**Background**
Small workshops and camera users build rigs from 20 mm slotted aluminium profile. They need a ready-made motorised slide that moves a camera or a light tool along a level line. The product is a single-axis linear rail gantry, sold complete with its motor. We expect to sell 500 a year.

**Goals**
- Travel of 390 mm with a 1.5 kg payload, track level.
- 11 N of thrust at 133 mm/s.
- Position steps of 0.25 mm or finer.
- Track sag of at most 0.2 mm at mid-span, with payload.
- Play and drive slack can be taken out by the user with hand tools.
- The moving platform should also suit later tracks 40, 60 and 80 mm high.
- Parts cost of about €60.

**Constraints**
- Overall at most 560 mm long, 200 mm high and 80 mm deep, without payload.
- Mass at most 900 g.
- Mounting: M5 hardware, on two uprights 20 mm wide at the ends (480 mm between centres), or on a flat plate running along the whole stroke.
- Payload bracket: 45 mm wide and 50 mm high, with two M5 screws 20 mm apart across its middle. The payload's centre of mass is up to 30 mm from the bracket's mounting face.
- The customer supplies 24 V DC at 2 A, a driver to suit our motor, and the lead.
- No limit switches are supplied. The unit must survive running into either end at full speed with payload.
- It must survive a hand resting on the motor with 100 N.
- Indoor use with light dust, 5 to 40 °C.

# The design

**What the loads ask for**

The payload weighs 14.7 N. I allow 0.5 kg for the carriage, so about 20 N rolls along the track. The thrust is only 11 N, but three other cases matter more: the payload's overhang, which tries to roll the carriage round the track; a full-speed run into the end; and the hand on the motor.

**The track**

Two steel rods are the obvious track. With 20 N in the middle of 480 mm, two 10 mm rods sag 20 × 480³ / (48 × 205,000 × 982) = 0.23 mm, which is too much. Two 12 mm rods pass, but weigh 890 g and use up nearly the whole mass limit. A 20 × 20 V-slot extrusion in 6063 aluminium has a second moment of about 6,800 mm⁴ and sags 0.10 mm. It is beam, wheel track, belt channel and mounting face in one bought section. A ball guide would need a beam under it as well, and at €60 I can't pay for both. At this volume the rail is sawn from stock profile, tapped M5 at each end and anodised.

**Where the motor goes**

A screw of 8 mm lead would have to turn at 1,000 rpm for 133 mm/s. A belt needs far less. The usual belt layout has the motor at one end and an idler at the other. On a 500 mm rail a 42 mm motor and an idler of about 20 mm make 562 mm, over the limit, and the belt is over 1 m long. So the motor rides on the carriage. One open belt is clamped at both ends of the rail's top slot, passes under the two upper wheels and rises over the motor pulley. The price is a moving lead and a heavier carriage.

The length then adds up: 390 mm of stroke, 88 mm of carriage and an 11 mm buffer at each end make 500 mm.

**Pulley and motor**

A 20-tooth GT2 pulley draws 40 mm a turn. A 200-step motor gives 0.2 mm a step and runs at 200 rpm. Thirty teeth would give 0.3 mm and miss the target. The pitch radius is 6.37 mm, so 11 N needs 70 N mm. I estimate 160 N mm from a 40 mm long NEMA 17 at that speed on 24 V, so no reducer is needed. Its 240 N mm holding torque makes 37.7 N at a stall. A 60 mm long motor would make the unit 88.5 mm deep.

The belt wraps the pulley by about 160°, nearly nine teeth. I set it to 8 N a strand. At rated thrust the strands then carry about 13.5 and 2.5 N in mid-stroke. I estimate that 150 mm off centre the slacker one keeps only 0.4 N, which is to be tested. The shaft carries 16 N at rest in mid-stroke. I estimate 29 N at the stroke's ends under thrust, against about 30 N that such a motor allows in the belt's plane. That leaves almost no margin, and a stall's 45 N exceeds it for a moment. Both stay open until the motor's maker allows them; otherwise the motor must change.

**Wheels that hold an overhung load**

Four acetal V-wheels, 24 mm across, run on the 45° bevels of the top and bottom slots. They stand 20 mm above and below the rail's centre, the upper pair 61 mm apart and the lower pair about 60 mm. The upper wheels' rims also hold the belt's smooth back down in the slot.

The payload's mass lies up to 45.5 mm behind the wheels' plane and the motor's about 38.5 mm, which makes roughly 780 N mm. The bevels are 18.7 mm apart, so each wheel takes about 21 N sideways. On a 45° flank the preload must exceed that. The lower axles therefore sit on eccentrics with 0.7 mm throw, set to about 40 N a wheel. Weight takes about 5 N off each lower wheel and leaves 35 N. The model draws the wheels at about 30 N; some 3° more on each eccentric makes the 40 N, and no part changes.

Each wheel has two 625 bearings, shielded against light dust, with a 1 mm shim between their inner rings. Aluminium spacers on the upper axles and stainless eccentrics on the lower ones, each with a second shim, put the wheel's middle 12.5 mm from the plate. There 50 N, 25 N sideways at the rim and the nut's 2 kN put 98 + 42 + 158 = 298 MPa on the M5 axle's 4.02 mm core, under class 8.8's 640 MPa; the parts list must name that class. Tyres, spacers and eccentrics are turned: 1,000 to 2,000 of each a year don't call for moulds, and the tyre's flanks and seats can be cut in one chucking.

**Two flat plates**

Carriage and motor plate are both 3 mm 6061-T6, laser-cut and anodised. Flat parts serve the cost aim better than a milled block. The carriage is 88 × 127 mm, with wheel holes in rows at 20, 30, 40 and 50 mm for the taller tracks. Its holes are drilled, since axles and eccentric collars need close ones.

The motor plate hangs on the carriage's back by two M5 screws in slots. It can rise 3 mm and drop 1 mm, and each millimetre takes up about 2 mm of belt. A 100 N hand on the motor's rear cap acts about 36.5 mm behind this plate's mid-plane. Across the lower two motor screw slots, 29.9 mm of width remains: 3,650 / 45 = 81 MPa, or 92 MPa at the cap's rear edge, against about 240 MPa yield, which is safe.

**Stopping without switches**

About 2 kg at 0.133 m/s carries 18 mJ, and a motor still pushing 38 N over 0.5 mm adds as much. A buffer that gives 0.5 mm meets that with about 145 N. I design for 180 N.

The buffer is part of a nylon end cap. Its pad meets the carriage plate's edge squarely, and its foot runs under the back slot's lips, where it resists the tipping moment. One M5 screw holds the cap. At 1,000 caps a year, moulding gives buffer, lug and cover in one piece.

**Belt ends, assembly and service**

Each belt end is folded teeth into teeth, 2 mm thick, and pinched on the slot's floor by the tip of a screw in a thin M5 T-nut. The left anchor is a cap screw whose head stands free, and the tyre stops about 3 mm from it. The right one is a set screw sunk in the slot.

Wheels are pressed together first, then stacked on the carriage plate. Motor plate, motor and pulley follow. The carriage rolls onto the rail, the eccentrics take out the play and turn about 13° further, to about 40 N a wheel, and the belt is threaded and clamped. In mid-stroke the motor is lifted with 19 N: 16 N for the strands and 3 N for its own weight. The plate screws are then tightened and the caps go on. To re-tension, the user loosens the plate screws, repeats the lift and tightens them again. The customer's lead plugs into the motor's socket and is tied to a spare hole in the carriage, with a loop for the stroke.

**Check against the brief**

- Travel: met only at nominal size, 390 mm from buffer to buffer, with nothing to spare. The buffers must be shortened by the parts' tolerances.
- Thrust and speed: 70 N mm needed against an estimated 160 N mm; to be tested.
- Payload overhang: to be tested. At rest it is 21 N against 35 N, and full thrust taken at the payload adds 11 × 45.5 / 61 / 2 = 4 N sideways, 25 N in all. Wheels set to 30 N would keep only 30 − 5 = 25 N and no margin, so the eccentrics are set to about 40 N a wheel, which leaves 40 − 5 = 35 N. The tyres roll harder for it, and that drag must be tested too, since it comes on top of the 11 N and the belt's slacker strand has only about 0.4 N left. If it goes slack, the belt must be tighter and the motor allow more side load.
- Step: met, 0.2 mm against 0.25 mm.
- Sag: met, 0.10 mm at the rail against 0.2 mm.
- Adjustment with hand tools: met on uprights, by eccentrics and slots. A tall plate along the stroke covers the axle nuts and the plate screws' heads, so there the unit must come off first.
- Taller tracks: met for the wheels, with rows for all three. Motor plate and payload screws that fall behind a taller rail need low heads, as the gap is 2.5 mm.
- Size: met, 506 mm long, 68.5 mm deep, and 173.5 mm high or 176.5 mm with the motor fully lifted; the limits are 560, 80 and 200 mm.
- Mass: met by estimate, 750 g of 900 g; to be weighed.
- Mounting on uprights: met, as the axle tips stop 2 mm short of them. On a continuous plate: met with 1 mm washers at the fixings, because the axle tips end only 0.5 mm behind the rail's face. Four washers are packed with every unit, for a fixing at each end and two between. They are 15 mm across, as plain 10 mm ones barely span the slot's 9 mm mouth; they make it 69.5 mm deep on such a plate. They lie loose in the box, so the model neither draws nor lists them.
- Payload bracket: met. Its 45 mm fits between the lower axle heads, 50.6 mm apart, and its top stays 2 mm below the motor plate.
- Supply: met, 24 V with the driver set to 1.25 A a phase; the coils take 2 × 1.25² × 2.5 = 8 W of 48 W.
- End impact: to be tested, above all the buffer's foot and the 1.4 mm floor under the screw head. The 0.5 mm of give is assumed and must be worked out, as a stiffer cap is hit harder.
- Hand on the motor: to be tested. The motor plate holds, but each wheel takes about 100 × 53.5 / 18.7 / 2 = 143 N sideways. That is far above its preload, so the carriage tilts and loads the axles well beyond the 50 N above. Before release, axles and tyres must be worked out for it, with the overhang's 21 N on top, and enlarged if they fail.
- Dust and temperature: to be tested. The bearings have shields only; by calculation the tyres' press fit keeps 0.4% of its 0.6% strain at 40 °C, but acetal's creep must still be reckoned in.
- Cost: not costed; quotes must be set against the €60. The single extrusion, flat plates, direct drive and stock motor serve it.

Two more weak spots are unresolved. The lower axle heads overlap their 7.2 mm holes by only 0.2 mm on one side; they must be wider unless a sum shows that the rim bears 2 kN. The belt clamps rely on about 150 N of squeeze, which a pull test must confirm.

design.py (build123d, millimetres) builds the pieces and their assembly, and ends with product, the parts list, where each made piece names the folder of its shop programs. Its other words: bodies: what moves as one, the first standing still; joins: how the copies of a body hold; joints: a tree, each at 0 in the pose drawn; stops: copies that meet at the end of a range; couples: gears, screws, belts and cables; cables: drawn only; order: each copy with the way it comes from, and how far; show: about six seconds of the product at work; stands: false if it is held, hung or bolted down; mounted: what a wall, door or bench holds; in_place: wound, tied or threaded where it sits; carries: the load of its use; yearly: how many are made in a year; spec: the ratings, loads, sizes and flows of such a product; drives: what moves each axis; tools: tool points with their payload. Part 1 of 2:

FILE: design.py
"""Belt-and-pinion linear actuator: a stepper on a four-wheel carriage pulls itself along an open belt in a V-slot rail."""

from math import asin, atan2, cos, degrees, hypot, pi, radians, sin, sqrt

from build123d import *


# Fasteners
M3, M5 = 3, 5
PITCHES = {M3: 0.5, M5: 0.8}
CAP_HEADS = {M3: (5.5, 2.5), M5: (8.5, 4)}  # ISO 4762: head diameter, key
GRUB_KEYS = {M3: 1.5, M5: 2.5}  # ISO 4026
M3_HOLE, M5_HOLE = 3.4, 5.1
NUT_AF, NUT_CROWN, NUT_CROWN_D, NUT_EDGE = 8, 1.2, 7.6, 0.4  # lock nuts M5, drawn up to 2 kN
AXLE_NUT_HEIGHT = 3.9  # thin pattern: it stays 0.6 behind the rail's mounting face
PLATE_NUT_HEIGHT, NUT_FLANGE_D, NUT_FLANGE = 7.1, 11.8, 1  # DIN 6926: the flange bridges the motor plate's slot

# Rail: V-slot 20 x 20, slot 6; depths are measured from its centre
RAIL_LENGTH = 500
RAIL_SIZE = 20
RAIL_CORNER = 1.5
RAIL_BORE = 4.2  # core size of M5
RAIL_TAP_DEPTH = 12  # M5 in each end
RAIL_WEB = 1.3
RAIL_BLEND = 0.4
SLOT_MOUTH = 9  # across the 45 degree bevels
SLOT_THROAT = 6.4  # passes the widest belt in the narrowest extrusion
SLOT_WIDTH = 11
SLOT_LIP = 8.2  # underside of the lips
SLOT_FLOOR = 4
RAIL_TOP = RAIL_SIZE / 2

# End cap
CAP_THICK = 3
CAP_EDGE = 1
CAP_DRAFT = 1
CAP_HOLE, CAP_SINK_D, CAP_FLOOR, CAP_BLEND = 5.5, 10, 1.4, 0.3  # the screw's low head lies sunk
CAP_SCREW_LENGTH = 10  # 1.7 diameters in the rail, 0.3 N m
LUG_WIDTH, LUG_THICK, LUG_LENGTH, LUG_AT = 9.6, 1.6, 3, 7.1  # in the front slot, against turning
STROKE = 390  # between the caps' buffers; the tyres stay 3 or more off the belt anchors
BUFFER_WIDTH, BUFFER_WALL, BUFFER_WEB, BUFFER_CORNER = 9.6, 2.5, 3, 1  # an I-section: its foot runs in the back slot, its pad meets the carriage plate's edge
BUFFER_FOOT, BUFFER_PAD = SLOT_LIP - 0.2, 14.9  # their outer faces, from the rail's centre
EAR_WIDTH, EAR_BACK = 12, 15.4  # carries the buffer, and stays within the carriage plate's back

# Wheel: solid V-wheel on two 625ZZ bearings
TYRE_D = 24
TYRE_WIDTH = 10.2
TYRE_CROWN = 5  # the flat between the 45 degree flanks, on which the belt's back runs
TYRE_PRELOAD = 0.06  # the eccentrics press each tyre into the bevels with about 30 N; the flanks are drawn so much into them
TYRE_SEAT = 15.9  # press fit on the bearing: 0.6% strain, and still tight when 30 K warmer
TYRE_RIB = 0.95  # traps the tyre between the outer rings; it is no thicker than the thinnest shim
TYRE_RIB_BORE = 10.4  # holds the inner shim within 0.2 of the axis until the axle is in, and runs clear of it after
TYRE_LEAD = 0.3
BEARING_BORE, BEARING_D, BEARING_WIDTH = 5, 16, 5
INNER_RING_D, BEARING_PLAY = 8.5, 0.02
SHIELD_D, SHIELD_BEAD_D, SHIELD_SINK = 13.8, 11, 0.3
SHIM_BORE, SHIM_D, SHIM = 5.1, 10, 1  # DIN 988, at most 0.05 under
SPACER_D, SPACER_LENGTH = 10, 6
ECCENTRIC_AF = 10
ECCENTRIC_THROW = 0.7
COLLAR_D, COLLAR_LENGTH = 7.15, 2.5
COLLAR_HOLE = 7.2
MARK_D, MARK_DEPTH = 1.5, 0.2  # drilled in the flat nearest the bore
EDGE_BREAK = 0.3
AXLE_LENGTH = 25  # passes the whole nut, and ends 0.5 behind the rail's mounting face
LOW_HEAD_D, LOW_HEAD_HEIGHT, LOW_HEAD_KEY, LOW_HEAD_SOCKET = 9, 1.5, 3, 2.2
TYRE_LAND = TYRE_CROWN + 2 * TYRE_PRELOAD
WHEEL_X = 30.5
WHEEL_Z = RAIL_TOP - SLOT_MOUTH / 2 + TYRE_D / 2 + TYRE_CROWN / 2  # flanks on the bevels

# Carriage plate: its origin lies on the rail's centre line
PLATE = 3
CARRIAGE_WIDTH, CARRIAGE_HEIGHT, CARRIAGE_CORNER = 88, 127, 3
GRID = 10
MOUNT_X = 20.5
WHEEL_ROWS = [WHEEL_Z + k * GRID for k in range(4)]  # for rails 20 to 80 high
STRAP_SLOT_LENGTH, STRAP_SLOT_WIDTH, STRAP_SLOT_Z = 36, 5, 14
FIXED_AXLES = [(side * WHEEL_X, WHEEL_Z) for side in (-1, 1)]
ECCENTRIC_SEATS = [(side * WHEEL_X, -WHEEL_Z) for side in (-1, 1)]
SET_AXLES = [(side * (WHEEL_X - ECCENTRIC_THROW), -WHEEL_Z) for side in (-1, 1)]  # eccentrics at half throw
AXLES = FIXED_AXLES + SET_AXLES
CARRIAGE_M5_HOLES = [
    *[(x, z) for x in (-WHEEL_X, 0, WHEEL_X) for z in WHEEL_ROWS],
    *[(x, side * z) for x in (-MOUNT_X, MOUNT_X) for side in (-1, 1) for z in (GRID, *WHEEL_ROWS[1:])],
    *[(x, side * z) for x in (-GRID, GRID) for side in (-1, 1) for z in WHEEL_ROWS[:2]],
    *[(x, 0) for x in (-MOUNT_X, -GRID, 0, GRID, MOUNT_X)],  # behind the rail
    (0, -GRID),
]
CARRIAGE_COLLAR_HOLES = [(x, -z) for x in (-WHEEL_X, 0, WHEEL_X) for z in WHEEL_ROWS]
STRAP_EYE = (0, GRID)  # opens into the slot

# Motor plate: same origin as the carriage plate
MOTOR_Z = 83.5
MOTOR_PLATE_WIDTH, MOTOR_PLATE_TOP, MOTOR_PLATE_LENGTH, MOTOR_PLATE_CORNER = 39.5, 104, 96, 3.5
MOTOR_PLATE_CUT = 13  # lower corners
MOTOR_OPENING = 25
NEMA17_SQUARE, NEMA14_SQUARE = 31, 26  # the slots take the screws of either motor frame
SLOT_OVERRUN = 0.4  # outward, for the tolerances of the motor and of the cut
TAKE_UP_WIDTH, TAKE_UP_LIFT, TAKE_UP_DROP = 5.4, 3, 1  # the plate slides on its two screws; 1 of lift takes up 2 of belt
PLATE_SCREWS = [(0, WHEEL_ROWS[1]), (0, WHEEL_ROWS[3])]
PLATE_SCREW_LENGTH, MOTOR_SCREW_LENGTH = 14, 8
CORNERS = [(1, 1), (-1, 1), (-1, -1), (1, -1)]
MOTOR_HOLES = [(u * NEMA17_SQUARE / 2, v * NEMA17_SQUARE / 2) for u, v in CORNERS]

# Belt: GT2, 6 wide. It is set to 8 N in mid-stroke, so that neither strand slackens under the rated thrust; the last 0.12 of path at the stroke's ends makes that 11 N.
# The shaft carries 16 N at rest and 29 N at most under the rated thrust; the motor's 28 N of side load at 20 from its face are 30 N in the belt's plane.
# A stall puts 45 N on the shaft for a moment (76 N on a bearing of 380 N static rating) and leaves 0.7 of slack, where the teeth need 2 to jump.
BELT_PITCH, BELT_WIDTH, BELT_LENGTH = 2, 6, 650
BELT_BACK, BELT_TOOTH = 0.63, 0.75
TOOTH_TIP_R, TOOTH_FLANK_R, TOOTH_FLANK_OFFSET, TOOTH_ROOT_R = 0.555, 1, 0.4, 0.15  # the 2GT form, 1.48 wide across its roots
BELT_CORD = 0.254  # from the land between the teeth to the pitch line
BELT_DOUBLED = 2 * BELT_BACK + BELT_TOOTH  # each end is folded under, teeth into teeth: the clamp squeezes solid rubber, nearer to the belt's running height

# Pulley: a stock GT2 pulley, 20 teeth
PULLEY_TEETH = 20
PITCH_R = PULLEY_TEETH * BELT_PITCH / (2 * pi)
PULLEY_TIP_R = PITCH_R - BELT_CORD
GROOVE_PLAY = 0.03  # all round the belt's tooth
PULLEY_D, PULLEY_BORE = 16, 5
HUB_LENGTH, TEETH_LENGTH = 7.5, 7
FLANGE_THICK, FLANGE_RIM, FLANGE_FLARE_D = 1.5, 1, 13
RIM_BORE, RIM_D, RIM_HEIGHT = 8.6, 10.6, 0.3  # the lip that is rolled over the flange
PULLEY_LENGTH = HUB_LENGTH + TEETH_LENGTH + FLANGE_THICK
GRUB_D, GRUB_LENGTH, GRUB_ANGLES = M3, 5, (0, 90)

# Belt anchors
ANCHOR_X = 244.5
ANCHOR_SCREW_LENGTH = 6
ANCHOR_GRUB_LENGTH = 4  # the right anchor is sunk in the slot
ANCHOR_SQUEEZE = 0.6  # three quarters of a turn
ANCHOR_TIP = SLOT_FLOOR + BELT_DOUBLED - ANCHOR_SQUEEZE  # squeezes the doubled end on the slot's floor with about 150 N; the head stands free
TNUT_LENGTH, TNUT_WIDTH, TNUT_THICK, TNUT_BEVEL = 10, 9.6, 1.5, 0.5  # the thin stamped pattern, which slides over the belt's fold
TNUT_NECK, TNUT_NECK_HEIGHT = 5.9, 1.7

# Stepper motor, NEMA 17: z runs along the shaft from the mounting face, the socket points to +y
MOTOR_SIZE, MOTOR_CAP_CORNER, STACK_CORNER, MOTOR_BLEND = 42, 4, 5.5, 2
FRONT_CAP, STACK, REAR_CAP = 9, 21, 10
PILOT_D, PILOT_HEIGHT, SHAFT_HOLE = 22, 2, 9
PILOT_RELIEF_D, PILOT_RELIEF = 24, 0.3  # turned into the face round the pilot
SHAFT_D, SHAFT_OUT, SHAFT_FLAT, SHAFT_FLAT_LENGTH = 5, 24, 2, 18
CAP_ROOM, CAP_ROOM_DEPTH, CAP_HUB_D = 37.2, 7, 20
REGISTER_WIDTH, REGISTER_HEIGHT, REGISTER_PLAY = 6, 1.5, 0.01  # four lips on each cap, cut true to its bearing seat
POLES, POLE_WIDTH, POLE_TEETH, POLE_ARC = 8, 3.6, 6, 39
YOKE_AF, SHOE_D, STATOR_BORE = 37, 28.8, 26
LINER, LINER_RISE, LINER_DEPTH = 0.5, 3.5, 10
COIL_BUILD, COIL_FROM, COIL_TO = 2, 15, 17.9
ROTOR_D, ROTOR_TEETH, ROTOR_HALF, TOOTH_GAP = 25.8, 50, 9, 1
MAGNET_D, MAGNET_THICK = 23, 2
ROTOR_SPACER_D, ROTOR_SPACER = 8, 3.5
WAVE_D, WAVE_BORE, WAVE_STRIP, WAVE_ROOM = 15.8, 12, 0.2, 0.8
WAVE_PRELOAD = 0.5  # the free washer is so much higher than its room
TIE_LENGTH, TIE_SINK, TIE_SINK_D = 30, 4, 6
SOCKET_WIDTH, SOCKET_MOUTH, SOCKET_HEIGHT = 17, 14, 4.8  # JST PH, 6 ways
SOCKET_NOTCH = 17.4  # in the rear cap
SOCKET_FROM, SOCKET_SHOULDER, SOCKET_TO = 18.8, 23, 26.5
SOCKET_ROOM, SOCKET_KEY = (12.8, 5.5, 3.4), (9, 0.5)
PIN_WAYS, PIN_PITCH, PIN_SIZE, PIN_LENGTH, PIN_TAIL = 6, 2, 0.5, 6, 0.4
BOARD_THICK, BOARD_FROM, BOARD_STAND = 1.2, 15.5, 5
POST_X, POST_Y, POST_D, POST_PEG_D = 7, 17.2, 2.4, 1.4
WIRE_D, WIRE_RADII = 0.3, (15.8, 16.7)  # enamelled coil ends and links
STACK_BACK = -FRONT_CAP - STACK
COIL_END = STACK_BACK - LINER - COIL_BUILD
STACK_MIDDLE = -FRONT_CAP - STACK / 2
ROTOR_FRONT = STACK_MIDDLE + MAGNET_THICK / 2 + ROTOR_HALF
ROTOR_BACK = STACK_MIDDLE - MAGNET_THICK / 2 - ROTOR_HALF
MOTOR_BEARINGS = (ROTOR_FRONT + ROTOR_SPACER, ROTOR_BACK - ROTOR_SPACER - BEARING_WIDTH)
BOARD_FACE = STACK_BACK - BOARD_STAND
PIN_Y = SOCKET_FROM + 2 * PIN_SIZE
PIN_XS = [(k - (PIN_WAYS - 1) / 2) * PIN_PITCH for k in range(PIN_WAYS)]

# Layout: wheels, belt and pulley share the plane y = 0
RAIL_Z = CARRIAGE_HEIGHT / 2
PACK_BACK = SHIM / 2 + BEARING_WIDTH
CARRIAGE_FRONT = PACK_BACK + SHIM + SPACER_LENGTH
CARRIAGE_BACK = CARRIAGE_FRONT + PLATE
MOTOR_FACE = CARRIAGE_BACK + PLATE
PULLEY_BACK = TEETH_LENGTH / 2 + HUB_LENGTH
BUFFER_LENGTH = (RAIL_LENGTH - STROKE - CARRIAGE_WIDTH) / 2

ON_BASE = (Align.CENTER, Align.CENTER, Align.MIN)
UNDER_TOP = (Align.CENTER, Align.CENTER, Align.MAX)


def turned(points):
    """The half section of a round piece, from (radius, z) corners."""
    with BuildSketch(Plane.XZ) as section:
        Polygon(*points, align=None)
    return section.sketch


def slot_corners():
    """One side of the top slot, from its mouth to its floor: (across, up, radius)."""
    web = RAIL_WEB / sqrt(2)
    return [
        (SLOT_MOUTH / 2, RAIL_TOP, RAIL_BLEND),
        (SLOT_THROAT / 2, RAIL_TOP - (SLOT_MOUTH - SLOT_THROAT) / 2, 0),
        (SLOT_THROAT / 2, SLOT_LIP, 0),
        (SLOT_WIDTH / 2, SLOT_LIP, RAIL_BLEND),
        (SLOT_WIDTH / 2, SLOT_WIDTH / 2 + web, RAIL_BLEND),
        (SLOT_FLOOR - web, SLOT_FLOOR, 0),
    ]


def rail_corners():
    """The rail's whole outline, anticlockwise: (across, up, radius)."""
    half = slot_corners()
    side = [(RAIL_TOP, RAIL_TOP, RAIL_CORNER), *half, *[(-u, v, r) for u, v, r in reversed(half)]]
    return [(u * c - v * s, u * s + v * c, r) for c, s in ((1, 0), (0, 1), (-1, 0), (0, -1)) for u, v, r in side]


def make_rail():
    """Its slots take the M5 T-nuts of the 20 series. The user bolts it by the front slot: flat on uprights at its ends, or on 1 mm washers where a wall runs past the axles' tips."""
    corners = rail_corners()
    with BuildPart() as rail:
        with BuildSketch(Plane.YZ) as section:
            Polygon(*[(u, v) for u, v, _ in corners], align=None)
            for radius in (RAIL_CORNER, RAIL_BLEND):
                spots = [(u, v) for u, v, r in corners if r == radius]
                fillet([p for p in section.vertices() if any(hypot(p.X - u, p.Y - v) < 1e-6 for u, v in spots)], radius)
            Circle(RAIL_BORE / 2, mode=Mode.SUBTRACT)
        extrude(amount=RAIL_LENGTH / 2, both=True)
        with Locations(*[Rot(0, side * 90, 0) * Pos(0, 0, RAIL_LENGTH / 2) for side in (-1, 1)]):
            Hole(M5 / 2, RAIL_TAP_DEPTH)
    return rail.part


def make_end_cap():
    """Its buffer ends the stroke, square on the carriage plate's edge; the foot hooks under the slot's lips and takes the blow's moment. It comes off with one screw."""
    with BuildPart() as cap:
        with BuildSketch() as outline:
            Rectangle(RAIL_SIZE, RAIL_SIZE)
            Rectangle(EAR_WIDTH, EAR_BACK, align=(Align.CENTER, Align.MIN))
            fillet(outline.vertices(), RAIL_CORNER)
        extrude(amount=CAP_THICK, taper=CAP_DRAFT)
        fillet(cap.edges().group_by(Axis.Z)[-1], CAP_EDGE)
        with BuildSketch(Plane.XY.offset(CAP_FLOOR)):
            Circle(CAP_SINK_D / 2)
        extrude(amount=CAP_THICK, taper=-CAP_DRAFT, mode=Mode.SUBTRACT)
        fillet(cap.edges().filter_by_position(Axis.Z, CAP_FLOOR - 0.01, CAP_FLOOR + 0.01), CAP_BLEND)
        Hole(CAP_HOLE / 2)
        with BuildSketch():
            with Locations((0, -LUG_AT)):
                SlotOverall(LUG_WIDTH, LUG_THICK)
        extrude(amount=-LUG_LENGTH, taper=3 * CAP_DRAFT)
        with BuildSketch() as section:
            with Locations((0, BUFFER_FOOT), (0, BUFFER_PAD)):
                Rectangle(BUFFER_WIDTH, BUFFER_WALL, align=(Align.CENTER, Align.MAX))
            with Locations((0, BUFFER_FOOT)):
                Rectangle(BUFFER_WEB, BUFFER_PAD - BUFFER_FOOT, align=(Align.CENTER, Align.MIN))
            fillet(section.vertices(), BUFFER_CORNER)
        extrude(amount=-BUFFER_LENGTH, taper=CAP_DRAFT / 2)
        chamfer(cap.edges().group_by(Axis.Z)[0], EDGE_BREAK)
        roots = [edge for wire in cap.faces().filter_by_position(Axis.Z, -0.01, 0.01)[0].inner_wires() if len(wire.edges()) > 1 for edge in wire.edges()]
        fillet(roots, CAP_BLEND)
    return cap.part


def make_carriage_plate():
    with BuildPart() as plate:
        with BuildSketch():
            RectangleRounded(CARRIAGE_WIDTH, CARRIAGE_HEIGHT, CARRIAGE_CORNER)
            with Locations((0, STRAP_SLOT_Z)):
                SlotOverall(STRAP_SLOT_LENGTH, STRAP_SLOT_WIDTH, mode=Mode.SUBTRACT)
        extrude(amount=PLATE)
        with Locations(*CARRIAGE_M5_HOLES, STRAP_EYE):
            Hole(M5_HOLE / 2)
        with Locations(*CARRIAGE_COLLAR_HOLES):
            Hole(COLLAR_HOLE / 2)
    return plate.part


def make_motor_plate():
    """Takes the NEMA 17 face; it lies on the back of the carriage plate, and is lifted in its two slots to tension the belt."""
    slot_at = (NEMA17_SQUARE + NEMA14_SQUARE) / 2 / sqrt(2) + SLOT_OVERRUN / 2
    slot_run = (NEMA17_SQUARE - NEMA14_SQUARE) / sqrt(2) + SLOT_OVERRUN
    with BuildPart() as plate:
        with BuildSketch() as outline:
            with Locations((0, MOTOR_PLATE_TOP)):
                Rectangle(MOTOR_PLATE_WIDTH, MOTOR_PLATE_LENGTH, align=(Align.CENTER, Align.MAX))
            chamfer(outline.vertices().group_by(Axis.Y)[0], MOTOR_PLATE_CUT)
            fillet(outline.vertices(), MOTOR_PLATE_CORNER)
            with Locations((0, MOTOR_Z)):
                Circle(MOTOR_OPENING / 2, mode=Mode.SUBTRACT)
                with PolarLocations(slot_at, 4, start_angle=45):
                    SlotCenterToCenter(slot_run, M3_HOLE, mode=Mode.SUBTRACT)
            with Locations(*[(x, z + (TAKE_UP_DROP - TAKE_UP_LIFT) / 2) for x, z in PLATE_SCREWS]):
                SlotCenterToCenter(TAKE_UP_LIFT + TAKE_UP_DROP, TAKE_UP_WIDTH, rotation=90, mode=Mode.SUBTRACT)
        extrude(amount=PLATE)
    return plate.part


def make_tyre():
    side, crown, seat, rib = TYRE_WIDTH / 2, TYRE_LAND / 2, TYRE_SEAT / 2, TYRE_RIB / 2
    half = [(TYRE_RIB_BORE / 2, rib), (seat, rib), (seat, side - TYRE_LEAD), (seat + TYRE_LEAD, side), (TYRE_D / 2 - side + crown, side), (TYRE_D / 2, crown)]
    with BuildPart() as tyre:
        revolve(turned(half + [(r, -z) for r, z in reversed(half)]), Axis.Z)
        chamfer(tyre.edges().filter_by(GeomType.CIRCLE).group_by(SortBy.RADIUS)[0].sort_by(Axis.Z)[-1], TYRE_LEAD)
    return tyre.part


def make_spacer():
    with BuildPart() as spacer:
        Cylinder(SPACER_D / 2, SPACER_LENGTH, align=ON_BASE)
        Hole(M5_HOLE / 2)
        chamfer(spacer.edges().filter_by(GeomType.CIRCLE), EDGE_BREAK)
    return spacer.part


def make_eccentric():
    """Turned by a spanner, it moves a lower axle toward the rail; the axle's lock nut then clamps it."""
    with BuildPart() as eccentric:
        with BuildSketch():
            RegularPolygon(ECCENTRIC_AF / 2, 6, major_radius=False)
        extrude(amount=SPACER_LENGTH)
        Cylinder(COLLAR_D / 2, COLLAR_LENGTH, align=UNDER_TOP)
        chamfer(eccentric.edges().group_by(Axis.Z)[0], EDGE_BREAK / 2)
        with Locations((0, ECCENTRIC_THROW, SPACER_LENGTH)):
            CounterSinkHole(M5_HOLE / 2, M5_HOLE / 2 + EDGE_BREAK, counter_sink_angle=90)
        with Locations(Location((0, ECCENTRIC_AF / 2 - MARK_DEPTH, SPACER_LENGTH / 2), (90, 0, 0))):
            Cylinder(MARK_D / 2, MARK_DEPTH, align=UNDER_TOP, mode=Mode.SUBTRACT)
            Cone(MARK_D / 2, 0, 0.3 * MARK_D, align=ON_BASE, mode=Mode.SUBTRACT)
    return eccentric.part


def gt2_tooth(play=0, roots=True):
    """The 2GT tooth's outline, hanging from its land at y = 0; with play and without its root blends it is the pulley's groove."""
    flank_r, tip_r = TOOTH_FLANK_R + play, TOOTH_TIP_R + play
    flank_centre, tip_centre = Vector(-TOOTH_FLANK_OFFSET, 0), Vector(0, TOOTH_TIP_R - BELT_TOOTH)
    root_centre = flank_centre + Vector(sqrt((flank_r + TOOTH_ROOT_R) ** 2 - TOOTH_ROOT_R**2), -TOOTH_ROOT_R)
    root, tip = [flank_centre + (toward - flank_centre).normalized() * flank_r for toward in (root_centre if roots else Vector(0, 0), tip_centre)]
    with BuildLine() as tooth:
        if roots:
            RadiusArc((root_centre.X, 0), root, -TOOTH_ROOT_R)
        RadiusArc(root, tip, flank_r)
        mirror(about=Plane.YZ)
        RadiusArc(tip, (-tip.X, tip.Y), tip_r)
    return tooth.wire()


def belt_side(places, back):
    """A length of belt seen from its edge: a tooth at each place, from left to right, and the line of its back."""
    tooth = gt2_tooth()
    feet = tooth.vertices().sort_by(Axis.X)
    left, right = [[(place * Pos(foot)).position for place in places] for foot in (feet[0], feet[-1])]
    ends = sorted((back @ 0, back @ 1), key=lambda end: end.X)
    lands = [Edge.make_line(a, b) for a, b in zip([ends[0], *right], [*left, ends[1]])]
    return Face(Wire([*back.edges(), *lands, *[edge for place in places for edge in (place * tooth).edges()]]))


def make_pulley():
    """Bought with its flange rolled on. One set screw bears on the shaft's flat."""
    bore, hub, shoulder, e = PULLEY_BORE / 2, PULLEY_D / 2, HUB_LENGTH + TEETH_LENGTH, EDGE_BREAK
    groove = Face(gt2_tooth(GROOVE_PLAY, roots=False).close())
    with BuildPart() as pulley:
        revolve(turned([(bore, e), (bore + e, 0), (hub - e, 0), (hub, e), (hub, HUB_LENGTH), (bore, HUB_LENGTH)]), Axis.Z)
        with BuildSketch(Plane.XY.offset(HUB_LENGTH)) as teeth:
            Circle(PULLEY_TIP_R)
            with Locations(*[Rot(0, 0, 360 / PULLEY_TEETH * k) * Pos(0, PULLEY_TIP_R) for k in range(PULLEY_TEETH)]):
                add(groove, mode=Mode.SUBTRACT)
            fillet([v for v in teeth.vertices() if hypot(v.X, v.Y) > PULLEY_TIP_R - 1e-4], TOOTH_ROOT_R)
            Circle(bore, mode=Mode.SUBTRACT)
        extrude(amount=TEETH_LENGTH)
        revolve(turned([(bore, shoulder), (FLANGE_FLARE_D / 2, shoulder), (hub, PULLEY_LENGTH - FLANGE_RIM), (hub, PULLEY_LENGTH), (bore + e, PULLEY_LENGTH), (bore, PULLEY_LENGTH - e)]), Axis.Z)
        with BuildSketch(Plane.XY.offset(PULLEY_LENGTH)):
            Circle(RIM_D / 2)
            Circle(RIM_BORE / 2, mode=Mode.SUBTRACT)
        extrude(amount=RIM_HEIGHT)
        with Locations(*[Rot(0, 0, angle) * Location((0, 0, HUB_LENGTH / 2), (0, 90, 0)) for angle in GRUB_ANGLES]):
            Cylinder(GRUB_D / 2, PULLEY_D, align=ON_BASE, mode=Mode.SUBTRACT)
    return pulley.part


# The belt is one open length. Its bight travels with the carriage, so it is drawn as the run in the slot and the bight that rises from it
CORD_ON_WHEEL = TYRE_D / 2 + BELT_BACK - BELT_CORD
WHEEL_TO_PULLEY = hypot(WHEEL_X, MOTOR_Z - WHEEL_Z)
STRAND_LEAN = atan2(WHEEL_X, MOTOR_Z - WHEEL_Z) - asin((PITCH_R + CORD_ON_WHEEL) / WHEEL_TO_PULLEY)
STRAND = sqrt(WHEEL_TO_PULLEY**2 - (PITCH_R + CORD_ON_WHEEL) ** 2)
HALF_WRAP = pi / 2 - STRAND_LEAN
BIGHT_MARKS = (PITCH_R * HALF_WRAP, PITCH_R * HALF_WRAP + STRAND, (PITCH_R + CORD_ON_WHEEL) * HALF_WRAP + STRAND)
BELT_BACK_OUT = BELT_BACK - BELT_CORD
RUN_TOP = WHEEL_Z - TYRE_D / 2


def on_bight(along, out):
    """A point of the bight: so far along the pitch line from the pulley's top, and so far toward the belt's back."""
    side, along = (-1 if along < 0 else 1), abs(along)
    if along <= BIGHT_MARKS[1]:
        turn, straight = min(along / PITCH_R, HALF_WRAP), max(along - BIGHT_MARKS[0], 0)
        return side * ((PITCH_R + out) * sin(turn) + straight * cos(turn)), MOTOR_Z + (PITCH_R + out) * cos(turn) - straight * sin(turn)
    turn = (BIGHT_MARKS[2] - along) / CORD_ON_WHEEL
    return side * (WHEEL_X - (CORD_ON_WHEEL - out) * sin(turn)), WHEEL_Z - (CORD_ON_WHEEL - out) * cos(turn)


def tooth_place(along):
    """Where a tooth stands on the bight's land, square to it."""
    (x, z), (back_x, back_z) = on_bight(along, -BELT_CORD), on_bight(along, 0)
    return Location((x, z), degrees(atan2(x - back_x, back_z - z)))


def make_belt_bight():
    leave, meet, end = BIGHT_MARKS
    teeth = int(end / BELT_PITCH) - 1
    with BuildLine() as back:
        ThreePointArc(*[on_bight(s, BELT_BACK_OUT) for s in (-leave, 0, leave)])
        for side in (-1, 1):
            Line(on_bight(side * leave, BELT_BACK_OUT), on_bight(side * meet, BELT_BACK_OUT))
            ThreePointArc(*[on_bight(side * s, BELT_BACK_OUT) for s in (meet, (meet + end) / 2, end)])
    outline = belt_side([tooth_place(k * BELT_PITCH) for k in range(-teeth, teeth + 1)], back.wire())
    outline -= Pos(0, RUN_TOP) * Rectangle(CARRIAGE_WIDTH, RAIL_TOP, align=(Align.CENTER, Align.MAX))
    with BuildPart() as bight:
        extrude(Pos(0, 0, -BELT_WIDTH / 2) * outline, BELT_WIDTH, dir=(0, 0, 1), clean=False)
    return bight.part


def make_belt_run():
    """It sinks to each anchor from the wheel's last place. The doubled ends are drawn solid"""
    level, clamped, fold = STROKE / 2 + WHEEL_X, ANCHOR_X - TNUT_LENGTH / 2, RAIL_LENGTH / 2 - BELT_DOUBLED / 2
    low = SLOT_FLOOR + BELT_DOUBLED
    top = lambda x: RUN_TOP - (RUN_TOP - low) * max(abs(x) - level, 0) / (clamped - level)
    teeth = int(clamped / BELT_PITCH)
    with BuildLine() as back:
        Polyline((0, RUN_TOP), (level, RUN_TOP), (clamped, low), (fold, low))
        RadiusArc((fold, low), (fold, SLOT_FLOOR), BELT_DOUBLED / 2)
        Polyline((fold, SLOT_FLOOR), (clamped, SLOT_FLOOR), (clamped, low - BELT_BACK))
        mirror(about=Plane.YZ)
    places = [Location((x, top(x) - BELT_BACK), degrees(atan2(top(x + 0.5) - top(x - 0.5), 1))) for x in (k * BELT_PITCH for k in range(-teeth, teeth + 1))]
    outline = belt_side(places, back.wire())
    with BuildPart() as run:
        extrude(Pos(0, 0, -BELT_WIDTH / 2) * outline, BELT_WIDTH, dir=(0, 0, 1), clean=False)
    return run.part


def make_t_nut():
    with BuildPart() as nut:
        Box(TNUT_LENGTH, TNUT_WIDTH, TNUT_THICK, align=UNDER_TOP)
        chamfer(nut.edges().group_by(Axis.Z)[0], TNUT_BEVEL)
        Box(TNUT_LENGTH, TNUT_NECK, TNUT_NECK_HEIGHT, align=ON_BASE)
        Hole(M5 / 2)
    return nut.part


def plain_ring(outside, bore, height):
    with BuildPart() as ring:
        Cylinder(outside / 2, height, align=ON_BASE)
        Hole(bore / 2)
    return ring.part


def make_inner_ring():
    return plain_ring(INNER_RING_D, BEARING_BORE, BEARING_WIDTH)


def make_outer_ring():
    """One solid with the balls and both pressed shields"""
    outer, shield, bead, e = BEARING_D / 2, SHIELD_D / 2, SHIELD_BEAD_D / 2, SHIELD_SINK
    face = [(INNER_RING_D / 2 + BEARING_PLAY, e), (bead, e), (bead + e, 2 * e), (shield, 2 * e), (shield, 0), (outer - e, 0), (outer, e)]
    with BuildPart() as ring:
        revolve(turned(face + [(r, BEARING_WIDTH - z) for r, z in reversed(face)]), Axis.Z)
    return ring.part


def make_shim():
    return plain_ring(SHIM_D, SHIM_BORE, SHIM)


def socket_screw(d, length, head_d, head_height, key, key_depth):
    lead, edge = 0.12 * d, 0.1 * d
    with BuildPart() as screw:
        revolve(turned([(0, -length), (d / 2 - lead, -length), (d / 2, lead - length), (d / 2, 0), (head_d / 2, 0), (head_d / 2, head_height - edge), (head_d / 2 - edge, head_height), (0, head_height)]), Axis.Z)
        with BuildSketch(Plane.XY.offset(head_height)):
            RegularPolygon(key / 2, 6, major_radius=False)
        extrude(amount=-key_depth, mode=Mode.SUBTRACT)
    return screw.part


def make_cap_screw(d, length):
    head_d, key = CAP_HEADS[d]
    return socket_screw(d, length, head_d, d, key, 0.55 * d)


def make_low_head_screw(length):
    return socket_screw(M5, length, LOW_HEAD_D, LOW_HEAD_HEIGHT, LOW_HEAD_KEY, LOW_HEAD_SOCKET)


def make_set_screw(d, length):
    with BuildPart() as screw:
        Cylinder(d / 2, length, align=UNDER_TOP)
        chamfer(screw.edges().group_by(Axis.Z)[0], 0.12 * d)
        with BuildSketch():
            RegularPolygon(GRUB_KEYS[d] / 2, 6, major_radius=False)
        extrude(amount=-0.5 * d, mode=Mode.SUBTRACT)
    return screw.part


def make_lock_nut(height, flanged=False):
    """M5, with its locking ring in the crown."""
    flats, corners, crown, e = NUT_AF / 2, NUT_AF / 2 / cos(radians(30)), NUT_CROWN_D / 2, NUT_EDGE
    with BuildPart() as nut:
        with BuildSketch():
            RegularPolygon(flats, 6, major_radius=False)
        extrude(amount=height)
        revolve(turned([(M5 / 2, 0), (flats - e / 4, 0), (corners + e / 4, e), (corners + e / 4, height - NUT_CROWN - e), (crown, height - NUT_CROWN),
                        (crown, height - e), (crown - e, height), (M5 / 2, height)]), Axis.Z, mode=Mode.INTERSECT)
        if flanged:
            revolve(turned([(M5 / 2, 0), (NUT_FLANGE_D / 2, 0), (NUT_FLANGE_D / 2, NUT_FLANGE), (M5 / 2, 2 * NUT_FLANGE)]), Axis.Z)
    return nut.part


def motor_outline(corner):
    with BuildSketch() as outline:
        Rectangle(MOTOR_SIZE, MOTOR_SIZE)
        chamfer(outline.vertices(), corner)
        fillet(outline.vertices(), MOTOR_BLEND)
    return outline.sketch


def register_lips():
    """They grip the stack's four corners, and so centre a cap's bearing on the stator's bore."""
    with BuildSketch() as lips:
        with PolarLocations((MOTOR_SIZE - STACK_CORNER) / sqrt(2) + REGISTER_PLAY, 4, start_angle=45):
            Rectangle(STACK_CORNER, REGISTER_WIDTH, align=(Align.MIN, Align.CENTER))
        add(motor_outline(MOTOR_CAP_CORNER), mode=Mode.INTERSECT)
    return lips.sketch


def octagon(flats):
    with BuildSketch() as sketch:
        RegularPolygon(flats / 2, POLES, major_radius=False, rotation=180 / POLES)
    return sketch.sketch


def shoes(inner_d, outer_d):
    """The arcs at the tips of the eight poles."""
    u, v = outer_d * cos(radians(POLE_ARC / 2)), outer_d * sin(radians(POLE_ARC / 2))
    with BuildSketch() as sketch:
        with PolarLocations(0, POLES):
            Polygon((u / 4, -v / 4), (u, -v), (u, v), (u / 4, v / 4), align=None)
        Circle(outer_d / 2, mode=Mode.INTERSECT)
        Circle(inner_d / 2, mode=Mode.SUBTRACT)
    return sketch.sketch


def pole_necks(width):
    with BuildSketch() as sketch:
        with PolarLocations(STATOR_BORE / 2, POLES):
            Rectangle((YOKE_AF - STATOR_BORE) / 2, width, align=(Align.MIN, Align.CENTER))
    return sketch.sketch


def make_motor_front_cap():
    seat = MOTOR_BEARINGS[0]
    with BuildPart() as cap:
        extrude(motor_outline(MOTOR_CAP_CORNER), -FRONT_CAP)
        chamfer(cap.edges().group_by(Axis.Z)[-1], EDGE_BREAK)
        Cylinder(PILOT_RELIEF_D / 2, PILOT_RELIEF, align=UNDER_TOP, mode=Mode.SUBTRACT)
        Cylinder(PILOT_D / 2, 2 * PILOT_HEIGHT)
        chamfer(cap.edges().group_by(Axis.Z)[-1], EDGE_BREAK)
        extrude(Pos(0, 0, -FRONT_CAP) * octagon(CAP_ROOM), CAP_ROOM_DEPTH, mode=Mode.SUBTRACT)
        extrude(Pos(0, 0, -FRONT_CAP) * register_lips(), -REGISTER_HEIGHT)
        Cylinder(CAP_HUB_D / 2, -seat, align=UNDER_TOP)
        with Locations((0, 0, seat)):
            Cylinder(BEARING_D / 2, BEARING_WIDTH, align=ON_BASE, mode=Mode.SUBTRACT)
        Hole(SHAFT_HOLE / 2)
        with Locations(*MOTOR_HOLES):
            Hole(M3 / 2)
    return cap.part


def make_motor_rear_cap():
    back, mouth = STACK_BACK - REAR_CAP, MOTOR_BEARINGS[1] + BEARING_WIDTH
    with BuildPart() as cap:
        extrude(Pos(0, 0, back) * motor_outline(MOTOR_CAP_CORNER), REAR_CAP)
        chamfer(cap.edges().group_by(Axis.Z)[0], EDGE_BREAK)
        extrude(Pos(0, 0, STACK_BACK) * octagon(CAP_ROOM), -CAP_ROOM_DEPTH, mode=Mode.SUBTRACT)
        extrude(Pos(0, 0, STACK_BACK) * register_lips(), REGISTER_HEIGHT)
        with Locations((0, MOTOR_SIZE / 2, STACK_BACK)):
            Box(SOCKET_NOTCH, 2 * (MOTOR_SIZE / 2 - BOARD_FROM), CAP_ROOM_DEPTH, align=UNDER_TOP, mode=Mode.SUBTRACT)
        with Locations((0, 0, mouth)):
            Cylinder(CAP_HUB_D / 2, mouth - back, align=UNDER_TOP)
            Cylinder(BEARING_D / 2, BEARING_WIDTH + WAVE_ROOM, align=UNDER_TOP, mode=Mode.SUBTRACT)
        Cylinder(SHAFT_HOLE / 2, -back, align=UNDER_TOP, mode=Mode.SUBTRACT)
        with Locations(*[Location((x, y, back), (180, 0, 0)) for x, y in MOTOR_HOLES]):
            CounterBoreHole(M3_HOLE / 2, TIE_SINK_D / 2, TIE_SINK)
    return cap.part


def make_motor_stator():
    """The stack of laminations as one solid"""
    pitch = 360 / ROTOR_TEETH
    gaps = [360 / POLES * pole + pitch * (k - (POLE_TEETH - 2) / 2) for pole in range(POLES) for k in range(POLE_TEETH - 1)]
    with BuildPart() as stator:
        with BuildSketch(Plane.XY.offset(STACK_BACK)):
            add(motor_outline(STACK_CORNER))
            add(octagon(YOKE_AF), mode=Mode.SUBTRACT)
            add(pole_necks(POLE_WIDTH))
            add(shoes(STATOR_BORE, SHOE_D))
            with Locations(*[Rot(0, 0, angle) * Pos(STATOR_BORE / 2, 0) for angle in gaps]):
                Rectangle(1.2 * TOOTH_GAP, TOOTH_GAP, mode=Mode.SUBTRACT)
            with Locations(*MOTOR_HOLES):
                Circle(M3_HOLE / 2, mode=Mode.SUBTRACT)
        extrude(amount=STACK)
    return stator.part


def make_motor_insulator():
    """Lines the slots of half the stack; z = 0 is the stack's end."""
    with BuildPart() as liner:
        with BuildSketch(Plane.XY.offset(-LINER_DEPTH)):
            add(octagon(YOKE_AF))
            add(octagon(YOKE_AF - 2 * LINER), mode=Mode.SUBTRACT)
            add(shoes(SHOE_D, SHOE_D + 2 * LINER))
        extrude(amount=LINER_DEPTH + LINER_RISE)
        with BuildSketch(Plane.XY.offset(-LINER_DEPTH)):
            add(pole_necks(POLE_WIDTH + 2 * LINER))
            Circle(SHOE_D / 2, mode=Mode.SUBTRACT)
        extrude(amount=LINER_DEPTH + LINER)
        extrude(pole_necks(POLE_WIDTH), -LINER_DEPTH, mode=Mode.SUBTRACT)
        with Locations((-POST_X, POST_Y), (POST_X, POST_Y)):
            Cylinder(POST_D / 2, BOARD_STAND, align=ON_BASE)
            Cylinder(POST_PEG_D / 2, BOARD_STAND + BOARD_THICK, align=ON_BASE)
    return liner.part


def make_motor_coil():
    """The turns of wire as one solid"""
    wide, long = POLE_WIDTH + 2 * LINER, STACK + 2 * LINER
    with BuildPart() as coil:
        with BuildSketch(Plane.YZ.offset(COIL_FROM)):
            RectangleRounded(wide + 2 * COIL_BUILD, long + 2 * COIL_BUILD, COIL_BUILD)
            Rectangle(wide, long, mode=Mode.SUBTRACT)
        extrude(amount=COIL_TO - COIL_FROM)
    return coil.part


def make_rotor_half():
    """The stack of laminations as one solid"""
    with BuildPart() as half:
        with BuildSketch():
            Circle(ROTOR_D / 2)
            with PolarLocations(ROTOR_D / 2, ROTOR_TEETH):
                Rectangle(1.4 * TOOTH_GAP, TOOTH_GAP, mode=Mode.SUBTRACT)
            Circle(SHAFT_D / 2, mode=Mode.SUBTRACT)
        extrude(amount=ROTOR_HALF)
    return half.part


def make_rotor_magnet():
    return plain_ring(MAGNET_D, SHAFT_D, MAGNET_THICK)


def make_rotor_spacer():
    return plain_ring(ROTOR_SPACER_D, SHAFT_D, ROTOR_SPACER)


def make_motor_wave_washer():
    """It stands on the cap, and is drawn free, into the rear bearing's outer ring that it presses on."""
    rise, span = WAVE_ROOM + WAVE_PRELOAD - WAVE_STRIP, WAVE_D / 2
    with BuildPart() as washer:
        with BuildSketch(Plane.XZ):
            with BuildLine():
                for lift in (0, WAVE_STRIP):
                    ThreePointArc((-span, lift), (0, lift + rise), (span, lift))
                for side in (-span, span):
                    Line((side, 0), (side, WAVE_STRIP))
            make_face()
        extrude(amount=WAVE_D, both=True)
        Cylinder(WAVE_D / 2 - BEARING_PLAY, 4 * WAVE_ROOM, mode=Mode.INTERSECT)
        Cylinder(WAVE_BORE / 2, 4 * WAVE_ROOM, mode=Mode.SUBTRACT)
    return washer.part


def make_motor_shaft():
    with BuildPart() as shaft:
        with Locations((0, 0, SHAFT_OUT)):
            Cylinder(SHAFT_D / 2, SHAFT_OUT - MOTOR_BEARINGS[1] + WAVE_ROOM, align=UNDER_TOP)
        chamfer(shaft.edges().filter_by(GeomType.CIRCLE), EDGE_BREAK)
        with Locations((SHAFT_FLAT, 0, SHAFT_OUT)):
            Box(SHAFT_D, SHAFT_D, SHAFT_FLAT_LENGTH, align=(Align.MIN, Align.CENTER, Align.MAX), mode=Mode.SUBTRACT)
    return shaft.part


def socket_outline(start):
    half = [(SOCKET_WIDTH / 2, start), (SOCKET_WIDTH / 2, SOCKET_SHOULDER), (SOCKET_MOUTH / 2, SOCKET_TO)]
    with BuildSketch() as outline:
        Polygon(*half, *[(-x, y) for x, y in reversed(half)], align=None)
    return outline.sketch


def make_motor_board():
    with BuildPart() as board:
        extrude(socket_outline(BOARD_FROM), -BOARD_THICK)
        with Locations((-POST_X, POST_Y), (POST_X, POST_Y)):
            Hole(POST_PEG_D / 2)
        with Locations(*[(x, PIN_Y) for x in PIN_XS]):
            Hole(0.8 * PIN_SIZE)
    return board.part


def make_motor_socket():
    """JST PH pattern, six ways at 2 mm; z = 0 lies on the board."""
    pin = make_socket_pin()
    with BuildPart() as socket:
        extrude(socket_outline(SOCKET_FROM), SOCKET_HEIGHT)
        with Locations((0, SOCKET_TO, SOCKET_HEIGHT / 2)):
            Box(*SOCKET_ROOM, align=(Align.CENTER, Align.MAX, Align.CENTER), mode=Mode.SUBTRACT)
            Box(*SOCKET_KEY, SOCKET_HEIGHT / 2, align=(Align.CENTER, Align.MAX, Align.MIN), mode=Mode.SUBTRACT)
        with Locations(*[(x, 0) for x in PIN_XS]):
            add(pin, mode=Mode.SUBTRACT)
    return socket.part


def make_socket_pin():
    with BuildPart() as pin:
        with Locations((0, PIN_Y, SOCKET_HEIGHT / 2 + PIN_SIZE / 2)):
            Box(PIN_SIZE, PIN_SIZE, SOCKET_HEIGHT / 2 + PIN_SIZE / 2 + BOARD_THICK + PIN_TAIL, align=UNDER_TOP)
            Box(PIN_SIZE, PIN_LENGTH, PIN_SIZE, align=(Align.CENTER, Align.MIN, Align.MAX))
    return pin.part


def make_tie_screw():
    """ISO 7045 M3."""
    head_d, head_height, cross, blade = 5.6, 2.4, 3, 0.7
    with BuildPart() as screw:
        Cylinder(head_d / 2, head_height, align=ON_BASE)
        fillet(screw.edges().group_by(Axis.Z)[-1], head_height / 2)
        Cylinder(M3 / 2, TIE_LENGTH, align=UNDER_TOP)
        with BuildSketch(Plane.XY.offset(head_height)):
            Rectangle(cross, blade)
            Rectangle(blade, cross)
        extrude(amount=-head_height / 2, mode=Mode.SUBTRACT)
    return screw.part


def facing(x, y, z, turn=0):
    """A place measured from the rail's centre, with the piece's z toward the front."""
    return Location((x, y, RAIL_Z + z), (90, 0, 0)) * Rot(0, 0, turn)


def upright(x, z):
    return Location((x, 0, RAIL_Z + z))

OVER = Rot(0, 180, 0)
MOTOR = facing(0, MOTOR_FACE, MOTOR_Z)
PULLEY = facing(0, PULLEY_BACK, MOTOR_Z)

if __name__ == "__main__":
    rail, end_cap, carriage_plate, motor_plate = make_rail(), make_end_cap(), make_carriage_plate(), make_motor_plate()
    tyre, spacer, eccentric, pulley = make_tyre(), make_spacer(), make_eccentric(), make_pulley()
    inner_ring, outer_ring, shim, t_nut = make_inner_ring(), make_outer_ring(), make_shim(), make_t_nut()
    axle_nut, plate_nut = make_lock_nut(AXLE_NUT_HEIGHT), make_lock_nut(PLATE_NUT_HEIGHT, flanged=True)
    axle_screw, plate_screw, motor_screw = make_low_head_screw(AXLE_LENGTH), make_cap_screw(M5, PLATE_SCREW_LENGTH), make_cap_screw(M3, MOTOR_SCREW_LENGTH)
    pulley_screw, tie_screw, socket_pin = make_set_screw(GRUB_D, GRUB_LENGTH), make_tie_screw(), make_socket_pin()
    end_cap_screw = make_low_head_screw(CAP_SCREW_LENGTH)
    insulator, coil, rotor_half, rotor_spacer = make_motor_insulator(), make_motor_coil(), make_rotor_half(), make_rotor_spacer()
    assembly = Compound(children=[
        upright(0, 0) * rail,  # Rail-1
        *[upright(side * RAIL_LENGTH / 2, 0) * Rot(0, side * 90, 0) * end_cap for side in (-1, 1)],  # End cap
        *[upright(side * (RAIL_LENGTH / 2 + CAP_FLOOR), 0) * Rot(0, side * 90, 0) * end_cap_screw for side in (-1, 1)],  # End cap screw
        facing(0, 0, 0) * make_belt_run(),  # Belt run-1
        facing(0, 0, 0) * make_belt_bight(),  # Belt bight-1
        *[upright(side * ANCHOR_X, SLOT_LIP) * t_nut for side in (-1, 1)],  # T-nut
        upright(-ANCHOR_X, ANCHOR_TIP + ANCHOR_SCREW_LENGTH) * make_cap_screw(M5, ANCHOR_SCREW_LENGTH),  # Anchor screw-1
        upright(ANCHOR_X, ANCHOR_TIP + ANCHOR_GRUB_LENGTH) * make_set_screw(M5, ANCHOR_GRUB_LENGTH),  # Anchor set screw-1
        facing(0, CARRIAGE_BACK, 0) * carriage_plate,  # Carriage plate-1
        *[facing(x, CARRIAGE_BACK, z) * OVER * axle_screw for x, z in AXLES],  # Axle screw
        *[facing(x, CARRIAGE_FRONT, z) * spacer for x, z in FIXED_AXLES],  # Spacer
        *[facing(x, CARRIAGE_FRONT, z, 90 if x > 0 else -90) * eccentric for x, z in ECCENTRIC_SEATS],  # Eccentric
        *[facing(x, PACK_BACK + SHIM, z) * shim for x, z in AXLES],  # Outer shim
        *[facing(x, SHIM / 2, z) * shim for x, z in AXLES],  # Inner shim
        *[facing(x, y, z) * inner_ring for x, z in AXLES for y in (PACK_BACK, -SHIM / 2)],  # Wheel bearing inner
        *[facing(x, y, z) * outer_ring for x, z in AXLES for y in (PACK_BACK, -SHIM / 2)],  # Wheel bearing outer
        *[facing(x, 0, z) * tyre for x, z in AXLES],  # Tyre
        *[facing(x, -PACK_BACK, z) * axle_nut for x, z in AXLES],  # Axle nut
        facing(0, MOTOR_FACE, 0) * motor_plate,  # Motor plate-1
        *[facing(x, CARRIAGE_FRONT, z) * plate_screw for x, z in PLATE_SCREWS],  # Plate screw
        *[facing(x, MOTOR_FACE, z) * OVER * plate_nut for x, z in PLATE_SCREWS],  # Plate nut
        *[MOTOR * Pos(x, y, PLATE) * motor_screw for x, y in MOTOR_HOLES],  # Motor screw
        PULLEY * pulley,  # Pulley-1
        *[PULLEY * Rot(0, 0, angle) * Location((tip + GRUB_LENGTH, 0, HUB_LENGTH / 2), (0, 90, 0)) * pulley_screw for angle, tip in zip(GRUB_ANGLES, (SHAFT_FLAT, SHAFT_D / 2))],  # Pulley set screw
        MOTOR * make_motor_front_cap(),  # Motor front cap-1
        MOTOR * make_motor_stator(),  # Motor stator-1
        MOTOR * make_motor_rear_cap(),  # Motor rear cap-1
        *[MOTOR * place * insulator for place in (Pos(0, 0, -FRONT_CAP), Pos(0, 0, STACK_BACK) * OVER)],  # Motor insulator
        *[MOTOR * Pos(0, 0, STACK_MIDDLE) * Rot(0, 0, 360 / POLES * k) * coil for k in range(POLES)],  # Motor coil
        *[MOTOR * Pos(x, y, STACK_BACK - REAR_CAP + TIE_SINK) * OVER * tie_screw for x, y in MOTOR_HOLES],  # Motor tie screw
        MOTOR * Pos(0, 0, BOARD_FACE) * make_motor_board(),  # Motor board-1
        MOTOR * Pos(0, 0, BOARD_FACE) * make_motor_socket(),  # Motor socket-1
        *[MOTOR * Pos(x, 0, BOARD_FACE) * socket_pin for x in PIN_XS],  # Socket pin
        MOTOR * Pos(0, 0, MOTOR_BEARINGS[1] - WAVE_ROOM) * make_motor_wave_washer(),  # Motor wave washer-1
        *[MOTOR * Pos(0, 0, z) * outer_ring for z in MOTOR_BEARINGS],  # Motor bearing outer
        *[MOTOR * Pos(0, 0, z) * inner_ring for z in MOTOR_BEARINGS],  # Motor bearing inner
        MOTOR * make_motor_shaft(),  # Motor shaft-1
        *[MOTOR * Pos(0, 0, z) * Rot(0, 0, turn) * rotor_half for z, turn in ((ROTOR_FRONT - ROTOR_HALF, 0), (ROTOR_BACK, 180 / ROTOR_TEETH))],  # Rotor half
        MOTOR * Pos(0, 0, ROTOR_BACK + ROTOR_HALF) * make_rotor_magnet(),  # Rotor magnet-1
        *[MOTOR * Pos(0, 0, z) * rotor_spacer for z in (ROTOR_FRONT, ROTOR_BACK - ROTOR_SPACER)],  # Rotor spacer
    ])


def copies(piece, *numbers):
    return [f"{piece}-{n}" for n in numbers]


def every(piece, count):
    return copies(piece, *range(1, count + 1))


def thread(male, d, start, end, at=(0, 0)):
    return {"male": male, "d": d, "pitch": PITCHES[d], "from": [*at, start], "to": [*at, end]}


def across_hub(angle, d):
    """Where a set screw's axis crosses that diameter of the pulley."""
    return [d / 2 * cos(radians(angle)), d / 2 * sin(radians(angle)), HUB_LENGTH / 2]


def motor_part(material, finish, grams, **more):
    return {"bought": STEPPER, "material": material, "finish": finish, "grams": grams, **more}


def in_motor(point, way):
    """A point and a direction of a wire, from the motor's coordinates."""
    return ["carriage", [point[0], MOTOR_FACE - point[2], RAIL_Z + MOTOR_Z + point[1]], [way[0], -way[2], way[1]]]


def over_coils(angle, radius, lift, way):
    """A point above the coils' rear ends; way: 1 or -1 round the stator."""
    c, s = cos(radians(angle)), sin(radians(angle))
    return in_motor((radius * c, radius * s, COIL_END - lift), (-way * s, way * c, 0))


def coil_lead(pin, way, angles):
    """From a pin's tail across the board, round its inner edge and over the coils to its own."""
    x, behind = PIN_XS[pin - 1], BOARD_FACE - BOARD_THICK - WIRE_D
    on_board = [in_motor((x, y, behind), (0, -1, 0)) for y in (PIN_Y - PIN_SIZE / 2, BOARD_FROM)]
    round_edge = [in_motor((x, BOARD_FROM - 1, behind + 1), (0, 0, 1))]
    on_coils = [over_coils(a, WIRE_RADII[0], WIRE_D / 2 if a == angles[-1] else 3 * WIRE_D, way) for a in angles]
    return {"d": WIRE_D, "finish": "copper", "through": on_board + round_edge + on_coils}


def coil_link(pole):
    """From a coil over its neighbour to the next one of the same phase."""
    start, radius = 360 / POLES * pole, WIRE_RADII[pole % 2]
    return {"d": WIRE_D, "finish": "copper", "through": [over_coils(start + turn, radius, lift, 1) for turn, lift in ((5, WIRE_D / 2), (45, 3 * WIRE_D), (85, WIRE_D / 2))]}


STEPPER = "NEMA 17 stepper motor 42 x 40, 1.8 deg, 1.25 A, 0.24 Nm"
BELT = f"GT2 open timing belt {BELT_WIDTH} x {BELT_LENGTH}"
SHIM_RING = {"bought": "DIN 988 shim washer 5 x 10 x 1", "material": "steel", "finish": "steel", "grams": 0.45}
MOTOR_FIXED = ["Motor front cap-1", "Motor stator-1", "Motor rear cap-1", *every("Motor insulator", 2), *every("Motor coil", POLES), *every("Motor tie screw", 4),
               "Motor board-1", "Motor socket-1", *every("Socket pin", PIN_WAYS), "Motor wave washer-1", *every("Motor bearing outer", 2)]
MOTOR_TURNING = ["Motor shaft-1", *every("Rotor half", 2), "Rotor magnet-1", *every("Rotor spacer", 2), *every("Motor bearing inner", 2)]
WHEELS = {1: "upper left wheel", 2: "upper right wheel", 3: "lower left wheel", 4: "lower right wheel"}
FRONT, BACK, UP, LEFT, RIGHT = [0, -1, 0], [0, 1, 0], [0, 0, 1], [-1, 0, 0], [1, 0, 0]
TRAVEL = [-STROKE / 2, STROKE / 2]
PAYLOAD_KG, THRUST, SPEED = 1.5, 11, 133  # N; mm/s
OVERRUN_BLOW = 180  # N; carriage and payload driven into a buffer at full speed, which gives 0.5
HOLDING_TORQUE, RUNNING_TORQUE = 240, 160  # N mm; the second is an estimate for 200 rpm on 24 V

product = {
    "name": "Belt-and-pinion linear actuator, V-slot 20 x 20 x 500",
    "yearly": 500,
    "pieces": {
        "Rail": {"folder": "rail", "material": "aluminium 6063-T6", "finish": "black anodised",
                 "threads": [{"male": False, "d": M5, "pitch": PITCHES[M5], "from": [side * RAIL_LENGTH / 2, 0, 0], "to": [side * (RAIL_LENGTH / 2 - RAIL_TAP_DEPTH), 0, 0]} for side in (-1, 1)]},
        "End cap": {"folder": "end_cap", "material": "PA6", "finish": "black plastic"},
        "Carriage plate": {"folder": "carriage_plate", "material": "aluminium 6061-T6", "finish": "black anodised"},
        "Motor plate": {"folder": "motor_plate", "material": "aluminium 6061-T6", "finish": "black anodised"},
        "Tyre": {"folder": "tyre", "material": "acetal (POM)", "finish": "black plastic"},
        "Spacer": {"folder": "spacer", "material": "aluminium 6061-T6", "finish": "aluminium"},
        "Eccentric": {"folder": "eccentric", "material": "stainless steel 303", "finish": "stainless steel"},
        "Pulley": {"bought": f"GT2 timing pulley, {PULLEY_TEETH} teeth, bore {PULLEY_BORE}, for belt {BELT_WIDTH}", "material": "aluminium 6061-T6", "finish": "aluminium", "grams": 5.7,
                   "threads": [{"male": False, "d": GRUB_D, "pitch": PITCHES[GRUB_D], "from": across_hub(angle, PULLEY_D), "to": across_hub(angle, PULLEY_BORE)} for angle in GRUB_ANGLES]},
        # Run and bight are one belt, bought once, wherever they stand
        "Belt run": {"bought": f"{BELT}, its run in the slot", "material": "rubber CR", "finish": "black rubber", "grams": 4},
        "Belt bight": {"bought": f"{BELT}, the bight of that same length", "material": "rubber CR", "finish": "black rubber", "grams": 1.5},
        "T-nut": {"bought": f"T-slot nut M5, slot 6, stamped, {TNUT_THICK} thick", "material": "steel", "finish": "zinc steel", "grams": 1.5, "threads": [thread(False, M5, TNUT_NECK_HEIGHT, -TNUT_THICK)]},
        "Anchor screw": {"bought": f"ISO4762 M5x{ANCHOR_SCREW_LENGTH}", "finish": "blackened steel"},
        "Anchor set screw": {"bought": f"ISO4026 M5x{ANCHOR_GRUB_LENGTH}", "finish": "blackened steel"},
        "Axle screw": {"bought": f"low-head socket screw M5x{AXLE_LENGTH}", "material": "steel", "finish": "blackened steel", "grams": 4.3, "threads": [thread(True, M5, 0, -AXLE_LENGTH)]},
        "End cap screw": {"bought": f"low-head socket screw M5x{CAP_SCREW_LENGTH}", "material": "steel", "finish": "blackened steel", "grams": 2.1, "threads": [thread(True, M5, 0, -CAP_SCREW_LENGTH)]},
        "Outer shim": SHIM_RING,
        "Inner shim": SHIM_RING,
        "Wheel bearing inner": {"bought": "BEARING 625", "material": "bearing steel 100Cr6", "finish": "chrome"},
        "Wheel bearing outer": {"bought": "BEARING 625", "material": "bearing steel 100Cr6", "finish": "chrome"},
        "Axle nut": {"bought": f"thin all-metal lock nut M5, {NUT_AF} x {AXLE_NUT_HEIGHT}", "material": "steel", "finish": "zinc steel", "grams": 0.9, "threads": [thread(False, M5, 0, AXLE_NUT_HEIGHT)]},
        "Plate screw": {"bought": f"ISO4762 M5x{PLATE_SCREW_LENGTH}", "finish": "blackened steel"},
        "Plate nut": {"bought": "DIN 6926 flanged nylon-insert lock nut M5", "material": "steel", "finish": "zinc steel", "grams": 2.2, "threads": [thread(False, M5, 0, PLATE_NUT_HEIGHT)]},
        "Motor screw": {"bought": f"ISO4762 M3x{MOTOR_SCREW_LENGTH}", "finish": "blackened steel"},
        "Pulley set screw": {"bought": f"ISO4026 M3x{GRUB_LENGTH}", "finish": "blackened steel"},
        "Motor front cap": motor_part("aluminium A380", "aluminium", 22, threads=[thread(False, M3, 0, -FRONT_CAP, hole) for hole in MOTOR_HOLES]),
        "Motor stator": motor_part("electrical steel M400-50A", "black paint", 118),
        "Motor rear cap": motor_part("aluminium A380", "aluminium", 22),
        "Motor insulator": motor_part("PA6", "white plastic", 2),
        "Motor coil": motor_part("copper", "copper", 2.5),
        "Motor tie screw": motor_part("steel", "zinc steel", 1.8, threads=[thread(True, M3, 0, -TIE_LENGTH)]),
        "Motor board": motor_part("FR4", "green plastic", 0.4),
        "Motor socket": motor_part("PA6", "white plastic", 0.4),
        "Socket pin": motor_part("brass C260", "tin", 0.02),
        "Motor wave washer": motor_part("spring steel", "blackened steel", 0.13, flexible=True),
        "Motor bearing outer": motor_part("bearing steel 100Cr6", "steel", 3.5),
        "Motor bearing inner": motor_part("bearing steel 100Cr6", "steel", 1.4),
        "Motor shaft": motor_part("stainless steel 303", "stainless steel", 9.5),
        "Rotor half": motor_part("electrical steel M400-50A", "steel", 31),
        "Rotor magnet": motor_part("NdFeB", "nickel", 6),
        "Rotor spacer": motor_part("PA6", "black plastic", 0.1),
    },
    "bodies": {
        "rail": ["Rail-1", *every("End cap", 2), *every("End cap screw", 2), "Belt run-1", *every("T-nut", 2), "Anchor screw-1", "Anchor set screw-1"],
        "carriage": ["Carriage plate-1", "Motor plate-1", "Belt bight-1", *every("Axle screw", 4), *every("Spacer", 2), *every("Eccentric", 2), *every("Outer shim", 4), *every("Inner shim", 4),
                     *every("Wheel bearing inner", 8), *every("Axle nut", 4), *every("Plate screw", 2), *every("Plate nut", 2), *every("Motor screw", 4), *MOTOR_FIXED],
        "rotor": [*MOTOR_TURNING, "Pulley-1", *every("Pulley set screw", 2)],
        **{wheel: [f"Tyre-{n}", *copies("Wheel bearing outer", 2 * n - 1, 2 * n)] for n, wheel in WHEELS.items()},
    },
    "joins": [[bearing, f"Tyre-{n}", "press"] for n in WHEELS for bearing in copies("Wheel bearing outer", 2 * n - 1, 2 * n)],
    "joints": [
        {"name": "travel", "type": "slide", "on": "rail", "moves": "carriage", "at": [0, 0, RAIL_Z], "axis": RIGHT, "range": TRAVEL},
        {"name": "rotor", "type": "hinge", "on": "carriage", "moves": "rotor", "at": [0, MOTOR_FACE, RAIL_Z + MOTOR_Z], "axis": FRONT},
        *[{"name": wheel, "type": "hinge", "on": "carriage", "moves": wheel, "at": [x, 0, RAIL_Z + z], "axis": FRONT} for wheel, (x, z) in zip(WHEELS.values(), AXLES)],
    ],
    "stops": [{"joint": "travel", "at": end, "between": ["Carriage plate-1", cap]} for end, cap in zip(TRAVEL, every("End cap", 2))],
